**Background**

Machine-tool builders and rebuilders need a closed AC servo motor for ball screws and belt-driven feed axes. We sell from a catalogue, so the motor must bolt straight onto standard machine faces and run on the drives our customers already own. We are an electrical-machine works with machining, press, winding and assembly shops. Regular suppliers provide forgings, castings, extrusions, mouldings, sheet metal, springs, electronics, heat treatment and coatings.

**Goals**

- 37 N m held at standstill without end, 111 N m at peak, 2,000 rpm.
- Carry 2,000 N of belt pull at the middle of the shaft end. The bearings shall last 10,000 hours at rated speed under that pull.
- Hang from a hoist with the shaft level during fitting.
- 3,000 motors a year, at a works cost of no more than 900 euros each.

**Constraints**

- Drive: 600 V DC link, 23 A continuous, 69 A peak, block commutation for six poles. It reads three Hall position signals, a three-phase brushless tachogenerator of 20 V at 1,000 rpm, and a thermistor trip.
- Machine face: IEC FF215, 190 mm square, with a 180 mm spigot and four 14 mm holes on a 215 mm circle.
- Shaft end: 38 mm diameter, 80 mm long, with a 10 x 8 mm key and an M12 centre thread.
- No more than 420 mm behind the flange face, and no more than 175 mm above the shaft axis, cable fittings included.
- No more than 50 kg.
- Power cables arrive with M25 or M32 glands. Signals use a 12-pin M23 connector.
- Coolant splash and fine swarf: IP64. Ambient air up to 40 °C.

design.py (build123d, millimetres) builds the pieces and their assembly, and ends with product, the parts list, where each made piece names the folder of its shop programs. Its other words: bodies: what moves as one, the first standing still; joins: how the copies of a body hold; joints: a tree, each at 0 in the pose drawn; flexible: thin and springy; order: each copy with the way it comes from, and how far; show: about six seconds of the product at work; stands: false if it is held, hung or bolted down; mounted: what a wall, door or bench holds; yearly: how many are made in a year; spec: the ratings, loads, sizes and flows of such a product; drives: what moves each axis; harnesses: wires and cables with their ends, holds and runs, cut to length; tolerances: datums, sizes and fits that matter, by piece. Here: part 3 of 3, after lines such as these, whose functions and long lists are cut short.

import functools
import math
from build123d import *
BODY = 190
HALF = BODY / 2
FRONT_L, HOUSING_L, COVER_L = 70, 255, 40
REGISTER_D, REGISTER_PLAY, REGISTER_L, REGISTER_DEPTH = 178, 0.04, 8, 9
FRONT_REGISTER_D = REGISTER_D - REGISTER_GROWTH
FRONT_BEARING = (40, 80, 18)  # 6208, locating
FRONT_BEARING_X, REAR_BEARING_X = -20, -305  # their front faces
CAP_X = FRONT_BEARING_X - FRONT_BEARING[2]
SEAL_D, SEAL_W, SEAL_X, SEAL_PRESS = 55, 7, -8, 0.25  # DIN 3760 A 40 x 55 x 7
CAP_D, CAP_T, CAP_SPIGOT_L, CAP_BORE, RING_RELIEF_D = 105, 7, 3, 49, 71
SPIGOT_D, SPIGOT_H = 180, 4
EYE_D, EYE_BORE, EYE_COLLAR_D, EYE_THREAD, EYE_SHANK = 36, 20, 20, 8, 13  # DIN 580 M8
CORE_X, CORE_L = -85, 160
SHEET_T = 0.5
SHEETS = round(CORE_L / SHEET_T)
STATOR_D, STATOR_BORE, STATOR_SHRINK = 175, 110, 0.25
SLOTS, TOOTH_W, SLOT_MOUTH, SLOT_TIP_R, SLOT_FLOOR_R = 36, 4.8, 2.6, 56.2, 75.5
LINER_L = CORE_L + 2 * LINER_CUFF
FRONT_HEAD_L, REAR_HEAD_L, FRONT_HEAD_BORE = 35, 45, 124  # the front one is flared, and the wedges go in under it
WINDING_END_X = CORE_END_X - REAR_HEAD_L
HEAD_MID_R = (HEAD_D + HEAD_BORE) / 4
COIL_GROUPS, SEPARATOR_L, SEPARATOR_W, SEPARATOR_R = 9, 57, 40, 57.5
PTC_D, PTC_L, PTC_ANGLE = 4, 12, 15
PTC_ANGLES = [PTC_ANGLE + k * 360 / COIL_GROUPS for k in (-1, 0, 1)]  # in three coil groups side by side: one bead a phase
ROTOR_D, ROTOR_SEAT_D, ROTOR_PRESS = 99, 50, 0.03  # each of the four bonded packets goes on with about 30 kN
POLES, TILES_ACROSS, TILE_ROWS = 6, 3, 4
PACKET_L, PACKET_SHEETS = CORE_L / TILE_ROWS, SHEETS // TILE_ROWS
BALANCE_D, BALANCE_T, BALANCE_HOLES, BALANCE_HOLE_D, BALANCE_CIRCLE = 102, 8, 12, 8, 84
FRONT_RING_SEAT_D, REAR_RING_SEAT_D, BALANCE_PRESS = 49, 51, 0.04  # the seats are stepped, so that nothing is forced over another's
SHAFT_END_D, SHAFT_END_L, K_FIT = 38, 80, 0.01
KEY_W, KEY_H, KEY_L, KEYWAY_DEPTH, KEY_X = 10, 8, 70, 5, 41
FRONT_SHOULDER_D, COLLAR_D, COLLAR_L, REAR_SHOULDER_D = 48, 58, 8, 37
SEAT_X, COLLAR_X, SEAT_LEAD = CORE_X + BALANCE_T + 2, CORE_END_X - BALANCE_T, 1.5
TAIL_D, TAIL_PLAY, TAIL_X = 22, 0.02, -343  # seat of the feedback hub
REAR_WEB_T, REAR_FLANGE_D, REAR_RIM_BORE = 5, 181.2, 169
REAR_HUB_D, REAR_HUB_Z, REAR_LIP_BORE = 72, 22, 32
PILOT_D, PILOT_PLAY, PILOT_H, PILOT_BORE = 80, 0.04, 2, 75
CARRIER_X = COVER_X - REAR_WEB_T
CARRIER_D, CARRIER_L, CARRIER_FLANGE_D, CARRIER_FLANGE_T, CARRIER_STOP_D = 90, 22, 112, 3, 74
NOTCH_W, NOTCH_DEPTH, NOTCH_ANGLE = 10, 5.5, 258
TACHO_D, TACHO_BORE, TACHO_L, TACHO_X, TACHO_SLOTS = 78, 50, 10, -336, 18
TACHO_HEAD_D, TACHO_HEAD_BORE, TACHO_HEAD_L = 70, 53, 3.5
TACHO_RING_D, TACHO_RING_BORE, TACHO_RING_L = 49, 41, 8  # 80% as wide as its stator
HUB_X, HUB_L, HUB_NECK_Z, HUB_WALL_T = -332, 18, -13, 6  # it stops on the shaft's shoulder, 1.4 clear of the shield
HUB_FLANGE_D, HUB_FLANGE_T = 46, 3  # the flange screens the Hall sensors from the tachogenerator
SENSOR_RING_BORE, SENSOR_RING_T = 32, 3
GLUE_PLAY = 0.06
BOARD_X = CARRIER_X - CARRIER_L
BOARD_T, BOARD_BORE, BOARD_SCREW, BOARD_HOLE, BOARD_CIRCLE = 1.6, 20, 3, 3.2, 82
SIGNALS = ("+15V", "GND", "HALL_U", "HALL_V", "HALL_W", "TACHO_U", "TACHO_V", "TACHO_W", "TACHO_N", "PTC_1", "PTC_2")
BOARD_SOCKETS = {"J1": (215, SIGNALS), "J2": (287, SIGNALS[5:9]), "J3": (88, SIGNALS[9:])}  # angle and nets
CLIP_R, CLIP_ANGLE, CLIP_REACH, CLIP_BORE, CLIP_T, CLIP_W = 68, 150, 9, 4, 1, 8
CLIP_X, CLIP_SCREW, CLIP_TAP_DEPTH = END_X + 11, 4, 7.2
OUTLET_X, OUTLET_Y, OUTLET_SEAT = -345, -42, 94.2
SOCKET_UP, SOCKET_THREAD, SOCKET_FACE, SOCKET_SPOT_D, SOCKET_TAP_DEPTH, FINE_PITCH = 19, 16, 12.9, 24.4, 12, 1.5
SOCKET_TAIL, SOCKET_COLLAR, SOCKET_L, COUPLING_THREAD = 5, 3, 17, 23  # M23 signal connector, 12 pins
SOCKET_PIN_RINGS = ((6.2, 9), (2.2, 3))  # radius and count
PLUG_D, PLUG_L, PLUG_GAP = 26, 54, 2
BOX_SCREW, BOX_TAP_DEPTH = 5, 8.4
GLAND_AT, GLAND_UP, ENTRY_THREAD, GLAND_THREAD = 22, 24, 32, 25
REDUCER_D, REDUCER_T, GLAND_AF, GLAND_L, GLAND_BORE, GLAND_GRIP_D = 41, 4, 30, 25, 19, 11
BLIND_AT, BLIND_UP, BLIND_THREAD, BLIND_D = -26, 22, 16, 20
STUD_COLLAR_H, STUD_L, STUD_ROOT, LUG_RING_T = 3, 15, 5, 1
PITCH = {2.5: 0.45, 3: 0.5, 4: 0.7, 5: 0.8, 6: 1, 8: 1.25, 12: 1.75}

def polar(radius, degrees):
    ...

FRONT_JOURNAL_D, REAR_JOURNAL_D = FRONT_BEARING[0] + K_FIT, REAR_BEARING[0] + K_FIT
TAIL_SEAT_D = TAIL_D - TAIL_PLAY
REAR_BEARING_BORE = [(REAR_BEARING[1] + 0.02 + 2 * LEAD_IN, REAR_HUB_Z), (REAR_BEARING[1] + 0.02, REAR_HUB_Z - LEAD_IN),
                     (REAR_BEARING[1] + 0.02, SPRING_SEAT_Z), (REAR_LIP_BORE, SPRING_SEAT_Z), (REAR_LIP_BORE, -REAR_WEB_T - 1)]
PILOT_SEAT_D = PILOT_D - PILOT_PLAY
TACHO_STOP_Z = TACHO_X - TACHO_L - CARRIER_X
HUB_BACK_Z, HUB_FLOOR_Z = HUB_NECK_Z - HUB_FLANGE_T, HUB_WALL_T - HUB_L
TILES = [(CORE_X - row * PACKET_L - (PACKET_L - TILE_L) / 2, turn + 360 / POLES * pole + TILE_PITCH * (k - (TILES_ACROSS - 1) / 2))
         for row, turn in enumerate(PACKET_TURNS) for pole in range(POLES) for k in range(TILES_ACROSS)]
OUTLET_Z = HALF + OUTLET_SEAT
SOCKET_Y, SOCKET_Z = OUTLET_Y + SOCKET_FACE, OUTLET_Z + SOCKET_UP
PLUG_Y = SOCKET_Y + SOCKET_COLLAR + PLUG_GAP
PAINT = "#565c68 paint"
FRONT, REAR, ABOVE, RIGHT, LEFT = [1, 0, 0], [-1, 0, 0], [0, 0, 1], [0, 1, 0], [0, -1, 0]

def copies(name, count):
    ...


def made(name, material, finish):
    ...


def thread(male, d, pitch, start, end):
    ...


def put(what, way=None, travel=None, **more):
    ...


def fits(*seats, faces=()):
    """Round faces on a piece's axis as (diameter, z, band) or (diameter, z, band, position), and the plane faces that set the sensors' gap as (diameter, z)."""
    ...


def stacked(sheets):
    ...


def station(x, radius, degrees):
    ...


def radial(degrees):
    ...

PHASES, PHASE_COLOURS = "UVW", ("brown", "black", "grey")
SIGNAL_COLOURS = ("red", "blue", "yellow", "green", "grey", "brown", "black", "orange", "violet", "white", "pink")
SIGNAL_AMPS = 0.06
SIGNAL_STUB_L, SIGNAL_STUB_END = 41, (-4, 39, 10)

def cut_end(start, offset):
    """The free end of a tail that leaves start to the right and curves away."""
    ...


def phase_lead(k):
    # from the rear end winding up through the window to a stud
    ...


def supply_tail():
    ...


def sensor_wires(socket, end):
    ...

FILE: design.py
def thermistor_leads():
    # the three beads lie in series; the two outer leads go through the rear shield's grommet to the board
    beads = {f"bead {phase}": {"on": f"Thermistor-{k}", "by": "lead", "at": station(WINDING_END_X - 2, HEAD_MID_R, angle), "out": REAR, "pitch": 1.2}
             for k, (phase, angle) in enumerate(zip(PHASES, PTC_ANGLES), 1)}
    chain = [("PTC_1", "board.1", "bead U.1", "white"), ("PTC_UV", "bead U.2", "bead V.1", "yellow"),
             ("PTC_VW", "bead V.2", "bead W.1", "yellow"), ("PTC_2", "board.2", "bead W.2", "pink")]
    return {
        "name": "Thermistor leads", "after": "@rear shield",
        "ends": {**beads, "board": {"board": "Hall board-1", "ref": "J3", "fitted_in_place": True, "after": "Board screw, thread lock-1"}},
        "holds": {"fork": {"at": station(WINDING_END_X - 22, HEAD_MID_R, PTC_ANGLE), "along": REAR},
                  "grommet": {"by": "Grommet-1", "at": station(CARRIER_X + 2, HEAD_MID_R, PTC_ANGLE), "along": REAR}},
        "runs": [["bead U", 60, "fork"], ["bead V", 21, "fork"], ["bead W", 60, "fork"],
                 {"via": ["fork", 17, "grommet", 110, station(BOARD_X + 4, 66, 45), station(BOARD_X - 3, 62, 75), "board"], "cover": "twisted"}],
        "wires": [[net, start, end, f"AWG24 PTFE {colour}", SIGNAL_AMPS] for net, start, end, colour in chain]}


def tacho_leads():
    # out through the carrier's notch and back to the board
    return {
        "name": "Tachogenerator leads", "after": "Timing screw-1",
        "ends": {"coil": {"on": "Tacho winding-1", "by": "lead", "at": station(TACHO_X - TACHO_L - 2, TACHO_HEAD_D / 2, NOTCH_ANGLE), "out": radial(NOTCH_ANGLE), "row": radial(NOTCH_ANGLE + 90), "pitch": 1.2},
                 "board": {"board": "Hall board-1", "ref": "J2", "after": "Board screw, thread lock-1"}},
        "runs": [["coil", 60, station(BOARD_X, 62, (NOTCH_ANGLE + BOARD_SOCKETS["J2"][0]) / 2), "board"]],
        "wires": sensor_wires("J2", "coil")}


def signal_harness():
    # soldered to the socket on the bench, threaded into the cover and clipped there; plugged in as the cover goes on
    tail = SOCKET_Y - SOCKET_TAIL
    cups = [polar(radius, 360 / count * k) for radius, count in SOCKET_PIN_RINGS for k in range(count)]
    return {
        "name": "Signal harness", "after": "Signal socket-1",
        "ends": {"board": {"board": "Hall board-1", "ref": "J1", "fitted_in_place": True},
                 "socket": {"on": "Signal socket-1", "by": "solder", "at": [OUTLET_X, tail, SOCKET_Z], "out": LEFT,
                            "pins": {str(pin): [OUTLET_X + x, tail, SOCKET_Z - z] for pin, (x, z) in enumerate(cups[:len(SIGNALS)], 1)}}},
        "holds": {"clip": {"by": "Cable clip-1", "at": station(CLIP_X + CLIP_T + CLIP_BORE / 2, CLIP_R + CLIP_REACH, CLIP_ANGLE), "along": radial(CLIP_ANGLE - 90), "after": "Clip screw, thread lock-1"}},
        "runs": [["board", 118, station(BOARD_X, 85, 215), station(BOARD_X + 8, 82, 185), "clip", 92, [OUTLET_X, OUTLET_Y, BODY - 20], [OUTLET_X, OUTLET_Y - 2, OUTLET_Z + 6], "socket"]],
        "wires": sensor_wires("J1", "socket")}


def signal_tail():
    start = PLUG_Y + PLUG_L
    return {
        "name": "Signal tail",
        "ends": {"plug": {"on": "Signal socket-1", "drawn": "Signal plug-1", "by": "M23 12", "at": [OUTLET_X, start, SOCKET_Z], "out": RIGHT},
                 "end": cut_end((OUTLET_X, start, SOCKET_Z), SIGNAL_STUB_END)},
        "runs": [["plug", SIGNAL_STUB_L, "end"]],
        "cables": [{"kind": "12x0.25 screened green cable", "d": 9, "from": "plug", "to": "end",
                    "cores": [[net, str(pin), str(pin), colour, SIGNAL_AMPS] for pin, (net, colour) in enumerate(zip(SIGNALS, SIGNAL_COLOURS), 1)]}]}


STATOR_SHEETS, ROTOR_SHEETS = copies("Stator sheet", SHEETS), copies("Rotor sheet", SHEETS)
PACKETS = [ROTOR_SHEETS[k:k + PACKET_SHEETS] for k in range(0, SHEETS, PACKET_SHEETS)]
SEPARATORS, THERMISTORS = copies("Phase separator", 2 * COIL_GROUPS), copies("Thermistor", len(PTC_ANGLES))
LINERS, WEDGES, MAGNETS = copies("Slot liner", SLOTS), copies("Slot wedge", SLOTS), copies("Magnet tile", len(TILES))
BEARING_6208 = "deep-groove ball bearing 6208-2Z C3, 40 x 80 x 18"
BEARING_6206 = "deep-groove ball bearing 6206-2Z C3, 30 x 62 x 16"
TACHO = "brushless tachogenerator stator, 3 phases, 6 poles, 20 V at 1000 rpm, phased to its notch"
TERMINALS = "motor terminal board, 3 studs M5, 690 V 35 A"
GLAND = "cable gland M25x1.5, nickel-plated brass, IP68"

product = {
    "name": "Industrial AC servo motor, 190 mm flange, 37 N m",
    "yearly": 3000,
    "pieces": {
        **made("Housing", "aluminium 6063-T6", PAINT),
        **made("Front shield", "aluminium A356", "aluminium"),
        **made("Rear shield", "aluminium A380", "aluminium"),
        **made("Rear cover", "aluminium A380", PAINT),
        **made("Terminal box", "aluminium A380", PAINT),
        **made("Lid", "aluminium A380", PAINT),
        **made("Signal outlet", "aluminium A380", PAINT),
        **made("Shaft", "steel C45", "steel"),
        **made("Stator sheet", "electrical steel M400-50A", "steel"),
        **made("Rotor sheet", "electrical steel M400-50A", "steel"),
        **made("Slot liner", "PPSU", "#efe6c8 plastic"),
        **made("Slot wedge", "PPSU", "#efe6c8 plastic"),
        **made("Phase separator", "PPSU", "#efe6c8 plastic"),
        **made("Front balancing ring", "steel C45", "steel"),
        **made("Rear balancing ring", "steel C45", "steel"),
        **made("Bearing cap", "steel C45", "blackened steel"),
        **made("Feedback hub", "free-cutting steel 11SMnPb30", "blackened steel"),
        **made("Feedback carrier", "aluminium 6061-T6", "aluminium"),
        **made("Hall board", "FR4", "green plastic"),
        **made("Box gasket", "rubber NBR", "black rubber"),
        **made("Lid gasket", "rubber NBR", "black rubber"),
        **made("Lifting lug", "structural steel S355", PAINT),
        **made("Rating plate", "aluminium 5052-H32", "aluminium"),
        **made("Number tag", "aluminium 5052-H32", "aluminium"),
        # only the wire is bought; the maker winds, laces and impregnates it
        "Stator winding": {"bought": "enamelled copper wire 1.25 mm, class F, wound in place as a three-phase motor winding, 600 V 23 A", "material": "copper", "finish": "copper", "grams": 4500},
        "Thermistor": {"bought": "bead of a triple PTC thermistor DIN 44082, 155 C, with leads", "finish": "blue plastic", "grams": 0.4},
        "Magnet tile": {"bought": "samarium-cobalt arc magnet Sm2Co17, 39.5 x 15 x 4, unmagnetised", "finish": "nickel", "grams": 20},
        "Magnet adhesive": {"bought": "heat-curing epoxy resin adhesive, 180 C", "finish": "#c89a4a plastic", "grams": 6},
        "Rotor bandage": {"bought": "resin-bound glass-fibre banding tape 0.2 x 20, two layers", "finish": "#d8c58c plastic", "grams": 40},
        "Front bearing inner ring": {"bought": BEARING_6208, "finish": "steel", "grams": 110},
        "Front bearing outer ring": {"bought": BEARING_6208, "finish": "steel", "grams": 260},
        "Rear bearing inner ring": {"bought": BEARING_6206, "finish": "steel", "grams": 60},
        "Rear bearing outer ring": {"bought": BEARING_6206, "finish": "steel", "grams": 140},
        "Circlip": {"bought": "circlip DIN 471 40 x 1.75", "material": "spring steel", "finish": "blackened steel", "flexible": True},
        "Wave spring": {"bought": "wave spring washer for a 62 bearing, 61 x 52 x 0.5, four waves, free height 5, 160 N at 3", "material": "spring steel", "finish": "blackened steel", "flexible": True},
        "Shaft seal": {"bought": "radial shaft seal DIN 3760 A 40 x 55 x 7, FKM", "material": "rubber FKM", "finish": "black rubber", "grams": 14},
        "Body O-ring": {"bought": "endless round sealing cord, 1.5 thick, NBR 70", "material": "rubber NBR", "finish": "black rubber"},
        # its rubber lip is drawn as one with its steel ring
        "Bonded washer": {"bought": "bonded sealing washer M4, 4.5 x 7 x 1", "material": "mild steel S235", "finish": "blackened steel"},
        "Outlet O-ring": {"bought": "ORING 18x1.5", "material": "rubber NBR"},
        "Grommet": {"bought": "grommet for an 8 hole in a 4 wall", "material": "silicone", "finish": "black rubber"},
        "Cable clip": {"bought": "lined steel P-clip DIN 3016, 4 mm", "material": "steel DC01", "finish": "zinc steel"},
        "Key": {"bought": "parallel key DIN 6885 A 10 x 8 x 70, with jacking hole", "material": "steel C45", "finish": "steel"},
        "Rotor key": {"bought": "parallel key DIN 6885 A 6 x 6 x 70", "material": "steel C45", "finish": "steel"},
        "Hub pin": {"bought": "grooved pin ISO 8740 4 x 8", "material": "free-cutting steel 11SMnPb30", "finish": "steel"},
        "Tacho stator": {"bought": TACHO, "finish": "steel", "grams": 170},
        "Tacho winding": {"bought": TACHO, "finish": "copper", "grams": 70},
        "Tacho magnet ring": {"bought": "ring magnet 49 x 41 x 8, SmCo, six poles on the rim, phased to its flat", "finish": "#38383c plastic", "grams": 37},
        "Sensor magnet ring": {"bought": "ring magnet 46 x 32 x 3, ferrite, six poles on the face, phased to its flat", "finish": "#38383c plastic", "grams": 13},
        "Terminal board": {"bought": TERMINALS, "material": "bakelite", "finish": "#5a3020 plastic"},
        "Terminal stud": {"bought": TERMINALS, "material": "brass C360", "finish": "brass",
                          "threads": [thread(True, BOX_SCREW, PITCH[BOX_SCREW], STUD_COLLAR_H, STUD_COLLAR_H + STUD_L)]},
        "Gland adapter": {"bought": "knurled gland adapter M32x1.5 to M25x1.5, plated brass, with seal", "material": "brass C360", "finish": "nickel",
                          "threads": [thread(True, ENTRY_THREAD, FINE_PITCH, 0, -7), thread(False, GLAND_THREAD, FINE_PITCH, REDUCER_T, -7)]},
        "Cable gland": {"bought": GLAND, "material": "brass C360", "finish": "nickel", "threads": [thread(True, GLAND_THREAD, FINE_PITCH, 0, -7)]},
        "Gland insert": {"bought": GLAND, "material": "rubber NBR", "finish": "black rubber"},
        "Blind plug": {"bought": "slotted blind plug M16x1.5, plated brass, with seal", "material": "brass C360", "finish": PAINT, "threads": [thread(True, BLIND_THREAD, FINE_PITCH, 0, -6)]},
        "Signal socket": {"bought": "M23 signal socket, 12 pins, 160 V 7 A, screw-in M16x1.5, with seal", "finish": "nickel", "grams": 32,
                          "threads": [thread(True, SOCKET_THREAD, FINE_PITCH, 0, -SOCKET_TAIL), thread(True, COUPLING_THREAD, 1, SOCKET_COLLAR, SOCKET_L)]},
        "Signal plug": {"bought": "M23 signal plug, 12 contacts, 160 V 7 A", "finish": "nickel", "grams": 85,
                        "threads": [thread(False, COUPLING_THREAD, 1, 0, SOCKET_L - SOCKET_COLLAR - PLUG_GAP)]},
        "Eyebolt": {"bought": "eyebolt DIN 580 M8, 140 kg", "material": "steel C45", "finish": PAINT, "threads": [thread(True, EYE_THREAD, PITCH[EYE_THREAD], 0, -EYE_SHANK)]},
        "Drive rivet": {"bought": "round-head grooved pin ISO 8746 2 x 4", "material": "stainless steel 304", "finish": "steel"},
        "Corner screw, thread lock": {"bought": "ISO4762 M8x30", "finish": PAINT},
        "Cover screw, thread lock": {"bought": "ISO4762 M8x60", "finish": PAINT},
        "Lug screw, thread lock": {"bought": "ISO4762 M8x16", "finish": PAINT},
        "Stator set screw, thread lock": {"bought": "ISO4026 M8x10"},
        "Tacho set screw, thread lock": {"bought": "ISO4026 M4x8"},
        "Cap screw": {"bought": "ISO4762 M4x40", "finish": "blackened steel"},
        "Shield screw, thread lock": {"bought": "ISO4762 M5x16"},
        "Lid screw": {"bought": "ISO4762 M5x16"},
        "Box screw": {"bought": "ISO4762 M5x12"},
        "Terminal board screw, thread lock": {"bought": "ISO4762 M5x12"},
        "Earth screw": {"bought": "ISO4762 M5x8"},
        "Hub screw, thread lock": {"bought": "ISO4762 M6x20"},
        "Timing screw": {"bought": "ISO4762 M4x12"},
        "Clip screw, thread lock": {"bought": "ISO4762 M4x8"},
        "Board screw, thread lock": {"bought": "ISO7045 M3x6"},
        "Outlet screw, thread lock": {"bought": "ISO7045 M2.5x6"},
        "Terminal nut": {"bought": "ISO4032 M5", "finish": "brass"},
        "Terminal washer": {"bought": "DIN137 M5"},
        "Earth washer": {"bought": "DIN137 M5"},
        "Box washer": {"bought": "serrated lock washer DIN 6798 A 5.3", "material": "spring steel", "finish": "zinc steel"},
        "Timing lock washer": {"bought": "DIN137 M4"},
        "Hub washer": {"bought": "ISO7089 M6"},
        "Timing washer": {"bought": "ISO7089 M4"},
    },
    "bodies": {
        "frame": ["Housing-1"],
        "rotor": ["Shaft-1", "Key-1", *copies("Rotor key", 2), "Front balancing ring-1", "Rear balancing ring-1", *ROTOR_SHEETS,
                  "Magnet adhesive-1", *MAGNETS, "Rotor bandage-1", "Circlip-1", "Front bearing inner ring-1", "Rear bearing inner ring-1",
                  "Hub pin-1", "Feedback hub-1", "Tacho magnet ring-1", "Sensor magnet ring-1", "Hub washer-1", "Hub screw, thread lock-1"],
    },
    "joins": [
        # the sheets carry a bonding varnish and are baked into stacks; the seats are ground then, not sheet by sheet
        *[[*pair, "glue"] for stack in (STATOR_SHEETS, *PACKETS) for pair in zip(stack, stack[1:])],
        # the hot housing is shrunk onto the whole stack
        *[[sheet, "Housing-1", "press"] for sheet in STATOR_SHEETS],
        *[[piece, "Stator winding-1", "glue"] for piece in [*LINERS, *WEDGES, *SEPARATORS, *THERMISTORS]],
        *[[piece, STATOR_SHEETS[SHEETS // 2], "glue"] for piece in LINERS],
        *[[packet[PACKET_SHEETS // 2], "Shaft-1", "press"] for packet in PACKETS],
        *[[piece, "Shaft-1", "press"] for piece in ["Front balancing ring-1", "Rear balancing ring-1", "Front bearing inner ring-1", "Rear bearing inner ring-1",
                                                    "Key-1", *copies("Rotor key", 2), "Hub pin-1"]],
        *[[sheet, "Magnet adhesive-1", "glue"] for sheet in ROTOR_SHEETS],
        *[[magnet, layer, "glue"] for magnet in MAGNETS for layer in ("Magnet adhesive-1", "Rotor bandage-1")],
        ["Tacho magnet ring-1", "Feedback hub-1", "glue"],
        ["Sensor magnet ring-1", "Feedback hub-1", "glue"],
        ["Tacho stator-1", "Feedback carrier-1", "press"],
        ["Shaft seal-1", "Front shield-1", "press"],
        *[[piece, "Housing-1", "press"] for piece in copies("Drive rivet", 4)],
        ["Number tag-1", "Housing-1", "glue"],
    ],
    "joints": [{"name": "shaft", "type": "hinge", "on": "frame", "moves": "rotor", "at": [FRONT_BEARING_X - FRONT_BEARING[2] / 2, 0, HALF], "axis": FRONT}],
    # the rated torque is the one that it holds at standstill without end
    "drives": [{"joint": "shaft", "by": ["Stator winding-1", "Rotor bandage-1"], "rated": 37, "peak": 111, "speed": 2000 * 6, "brake": False}],
    # Supply rails, all from the drive, which has their fuses and current limits in its own cabinet:
    #   U, V, W   transistor inverter on a 600 V DC link, 23 A without end and 69 A peak; supply tail, terminal board, phase leads, winding
    #   PE        supply tail, bare earth boss, the box's bare feet and its screws on serrated washers, bare spot faces of the housing
    #   +15V, GND the drive's sensor supply, 60 mA; signal tail, M23 pins 1 and 2, signal harness, Hall board
    # Sensors, each through the Hall board, the signal harness and the signal tail:
    #   Hall switches, pins 3 to 5, to the drive's commutation inputs; tachogenerator, pins 6 to 9, to its speed input;
    #   thermistor, pins 10 and 11, to its overheating trip
    # There is no brake, fan or stop button: the drive brakes electrically and blocks its pulses.
    "harnesses": [*[phase_lead(k) for k in range(3)], supply_tail(), thermistor_leads(), tacho_leads(), signal_harness(), signal_tail()],
    "order": [
        put("Housing-1"),
        {"group": "stator", "steps": [
            *stacked(STATOR_SHEETS),
            put(LINERS, FRONT, LINER_L), put("Stator winding-1", in_place="wound"), put(WEDGES, FRONT, LINER_L + FRONT_HEAD_L),
            put(SEPARATORS[:COIL_GROUPS], FRONT, FRONT_HEAD_L), put(SEPARATORS[COIL_GROUPS:], REAR, REAR_HEAD_L), put(THERMISTORS, REAR, 20)]},
        put("@stator", FRONT, 230), put("Stator set screw, thread lock-1", ABOVE, 15),
        *[{"group": f"rotor packet {k}", "steps": stacked(packet)} for k, packet in enumerate(PACKETS, 1)],
        # bearing and cap go into the shield on the bench, where the cap is gripped and its threads are in view
        {"group": "front shield", "steps": [
            put("Front shield-1"), put(["Front bearing inner ring-1", "Front bearing outer ring-1"], REAR, 65), put("Bearing cap-1", REAR, 45),
            put(copies("Bonded washer", 4), FRONT, 20), put(copies("Cap screw", 4), FRONT, 50)]},
        {"group": "rotor", "steps": [
            put("Shaft-1"), put("Rear balancing ring-1", FRONT, 340), put(copies("Rotor key", 2), ABOVE, 15),
            *[put(f"@rotor packet {k + 1}", FRONT, 330 - k * PACKET_L) for k in range(TILE_ROWS)], put("Front balancing ring-1", FRONT, 170),
            put("Magnet adhesive-1", in_place="poured"), *[put(magnet, radial(angle), 15) for magnet, (_, angle) in zip(MAGNETS, TILES)],
            put("Rotor bandage-1", in_place="wound"),
            put(["Rear bearing inner ring-1", "Rear bearing outer ring-1"], REAR, 45), put("Hub pin-1", ABOVE, 15),
            # a sleeve presses on the inner ring through the empty seal bore, and the circlip follows it
            put("@front shield", FRONT, 165), put("Circlip-1", FRONT, 105)]},
        put("Body O-ring-1", FRONT, 30), put("@rotor", FRONT, 300),
        put(copies("Corner screw, thread lock", 4), FRONT, 100),
        {"group": "rear shield", "steps": [put("Rear shield-1"), put("Wave spring-1", FRONT, 30), put("Grommet-1", REAR, 15)]},
        put("@rear shield", REAR, 50),
        put(copies("Shield screw, thread lock", 4), REAR, 25),
        {"group": "feedback rotor", "steps": [put("Feedback hub-1"), put("Tacho magnet ring-1", FRONT, 20), put("Sensor magnet ring-1", REAR, 10)]},
        put("@feedback rotor", REAR, 25), put("Hub washer-1", REAR, 10), put("Hub screw, thread lock-1", REAR, 30),
        {"group": "feedback stator", "steps": [put("Feedback carrier-1"), put("Tacho set screw, thread lock-1", ABOVE, 20), put(["Tacho stator-1", "Tacho winding-1"], FRONT, 25)]},
        put("@feedback stator", REAR, 35), put(copies("Timing washer", 3), REAR, 30), put(copies("Timing lock washer", 3), REAR, 30), put(copies("Timing screw", 3), REAR, 40),
        put("Hall board-1", REAR, 15), put(copies("Board screw, thread lock", 3), REAR, 15),
        put("Body O-ring-2", REAR, 40),
        {"group": "wired socket", "steps": [put("Signal socket-1")]},
        {"group": "cover", "steps": [
            put("Rear cover-1"), put("Outlet O-ring-1", ABOVE, 10), put("Signal outlet-1", ABOVE, 10), put(copies("Outlet screw, thread lock", 4), ABOVE, 40),
            put("@wired socket", RIGHT, 20), put("Cable clip-1", FRONT, 35), put("Clip screw, thread lock-1", FRONT, 40)]},
        put("@cover", REAR, 45), put("Lifting lug-1", REAR, 10), put(copies("Cover screw, thread lock", 4), REAR, 70), put("Lug screw, thread lock-1", REAR, 25),
        put("Box gasket-1", ABOVE, 50), put("Terminal box-1", ABOVE, 50), put(copies("Box washer", 4), ABOVE, 50), put(copies("Box screw", 4), ABOVE, 65),
        put(["Terminal board-1", *copies("Terminal stud", 3)], ABOVE, 50), put(copies("Terminal board screw, thread lock", 2), ABOVE, 50),
        put(copies("Terminal nut", 6)[:3], ABOVE, 30),
        put("Gland adapter-1", RIGHT, 15), put(["Cable gland-1", "Gland insert-1"], RIGHT, 15), put("Blind plug-1", RIGHT, 15),
        put([*copies("Terminal washer", 3), "Earth washer-1"], ABOVE, 40), put([*copies("Terminal nut", 6)[3:], "Earth screw-1"], ABOVE, 50),
        put("Lid gasket-1", ABOVE, 10), put("Lid-1", ABOVE, 15), put(copies("Lid screw", 4), ABOVE, 30),
        put("Shaft seal-1", FRONT, 100), put("Key-1", ABOVE, 15), put("Eyebolt-1", ABOVE, 20),
        put("Rating plate-1", ABOVE, 10), put(copies("Drive rivet", 4)[:2], ABOVE, 10),
        put("Rating plate-2", RIGHT, 10), put(copies("Drive rivet", 4)[2:], RIGHT, 10), put("Number tag-1", radial(45), 5),
        put("Signal plug-1", RIGHT, 25),
    ],
    "show": [{"move": {"shaft": 90}, "seconds": 0.8}, {"move": {"shaft": -90}, "seconds": 1.2},
             {"move": {"shaft": 1080}, "seconds": 2.5}, {"move": {"shaft": 720}, "seconds": 1.5}],
    "tolerances": {
        # the shaft's end and journals are drawn at the middle of k6
        "Shaft": fits((SHAFT_END_D + K_FIT, KEY_X, "js6"), (FRONT_JOURNAL_D, CAP_X + 5, "js6"), (REAR_JOURNAL_D, REAR_BEARING_X - 5, "js6"),
                      (FRONT_RING_SEAT_D, CORE_X + BALANCE_T / 2, "js6"), (ROTOR_SEAT_D, CORE_X - CORE_L / 2, "js6"), (REAR_RING_SEAT_D, COLLAR_X + BALANCE_T / 2, "js6"),
                      (TAIL_SEAT_D, TAIL_X + 5, "h6"), faces=[(FRONT_SHOULDER_D - 4, CAP_X), (TAIL_D + 4, HUB_X)]),
        "Front shield": fits((SPIGOT_D, SPIGOT_H / 2, "js6"), (FRONT_BEARING[1], CAP_X + 5, "H6"), (SEAL_D, SEAL_X - SEAL_W / 2, "H8"), (REGISTER_D - REGISTER_PLAY, -FRONT_L - 1, "js7"),
                             faces=[(RING_RELIEF_D + 4, FRONT_BEARING_X), (REGISTER_D + 2, -FRONT_L)]),
        "Rear shield": fits((REAR_BEARING_BORE[1][0], REAR_HUB_Z - 5, "H6"), (REGISTER_D - REGISTER_PLAY, 1, "js7"), (PILOT_SEAT_D, -REAR_WEB_T - 1, "js7", 0.05),
                            faces=[(REGISTER_D + 2, 0), (CARRIER_FLANGE_D, -REAR_WEB_T)]),
        "Housing": fits((STATOR_D, -HOUSING_L / 2, [-0.04, 0]), (FRONT_REGISTER_D, -REGISTER_L / 2, "H7"), (REGISTER_D, REGISTER_L / 2 - HOUSING_L, "H7"),
                        faces=[(REGISTER_D + 2, 0), (REGISTER_D + 2, -HOUSING_L)]),
        "Stator sheet": fits((STATOR_D + STATOR_SHRINK, SHEET_T / 2, "js6")),
        "Rotor sheet": fits((ROTOR_SEAT_D - ROTOR_PRESS, SHEET_T / 2, "JS6")),
        "Front balancing ring": fits((FRONT_RING_SEAT_D - BALANCE_PRESS, -BALANCE_T / 2, "JS6")),
        "Rear balancing ring": fits((REAR_RING_SEAT_D - BALANCE_PRESS, -BALANCE_T / 2, "JS6")),
        "Feedback hub": fits((TAIL_D, HUB_FLOOR_Z / 2, "H7"), (TACHO_RING_BORE - GLUE_PLAY, HUB_NECK_Z / 2, "h8"), (SENSOR_RING_BORE - GLUE_PLAY, HUB_BACK_Z - 1, "h8"),
                             faces=[(TAIL_D + 4, 0), (HUB_FLANGE_D - 4, HUB_BACK_Z)]),
        "Feedback carrier": fits((TACHO_D, TACHO_STOP_Z + 2, "JS6"), (PILOT_D, -1, "H7"), faces=[(CARRIER_D, 0), (BOARD_CIRCLE, -CARRIER_L)]),
    },
    "stands": False,
    "mounted": ["Front shield-1"],
    "spec": {"grams": 39000, "volts": 600, "ip": 64, "rpm": 2000,
             "mates": [["Front shield-1", "PCD 215"]],
             "loads": [{"on": "Shaft-1", "newtons": 2000, "way": [0, 0, -1], "at": [SHAFT_END_L / 2, 0, HALF]}, {"joint": "shaft", "newton_metres": 111}]},
}
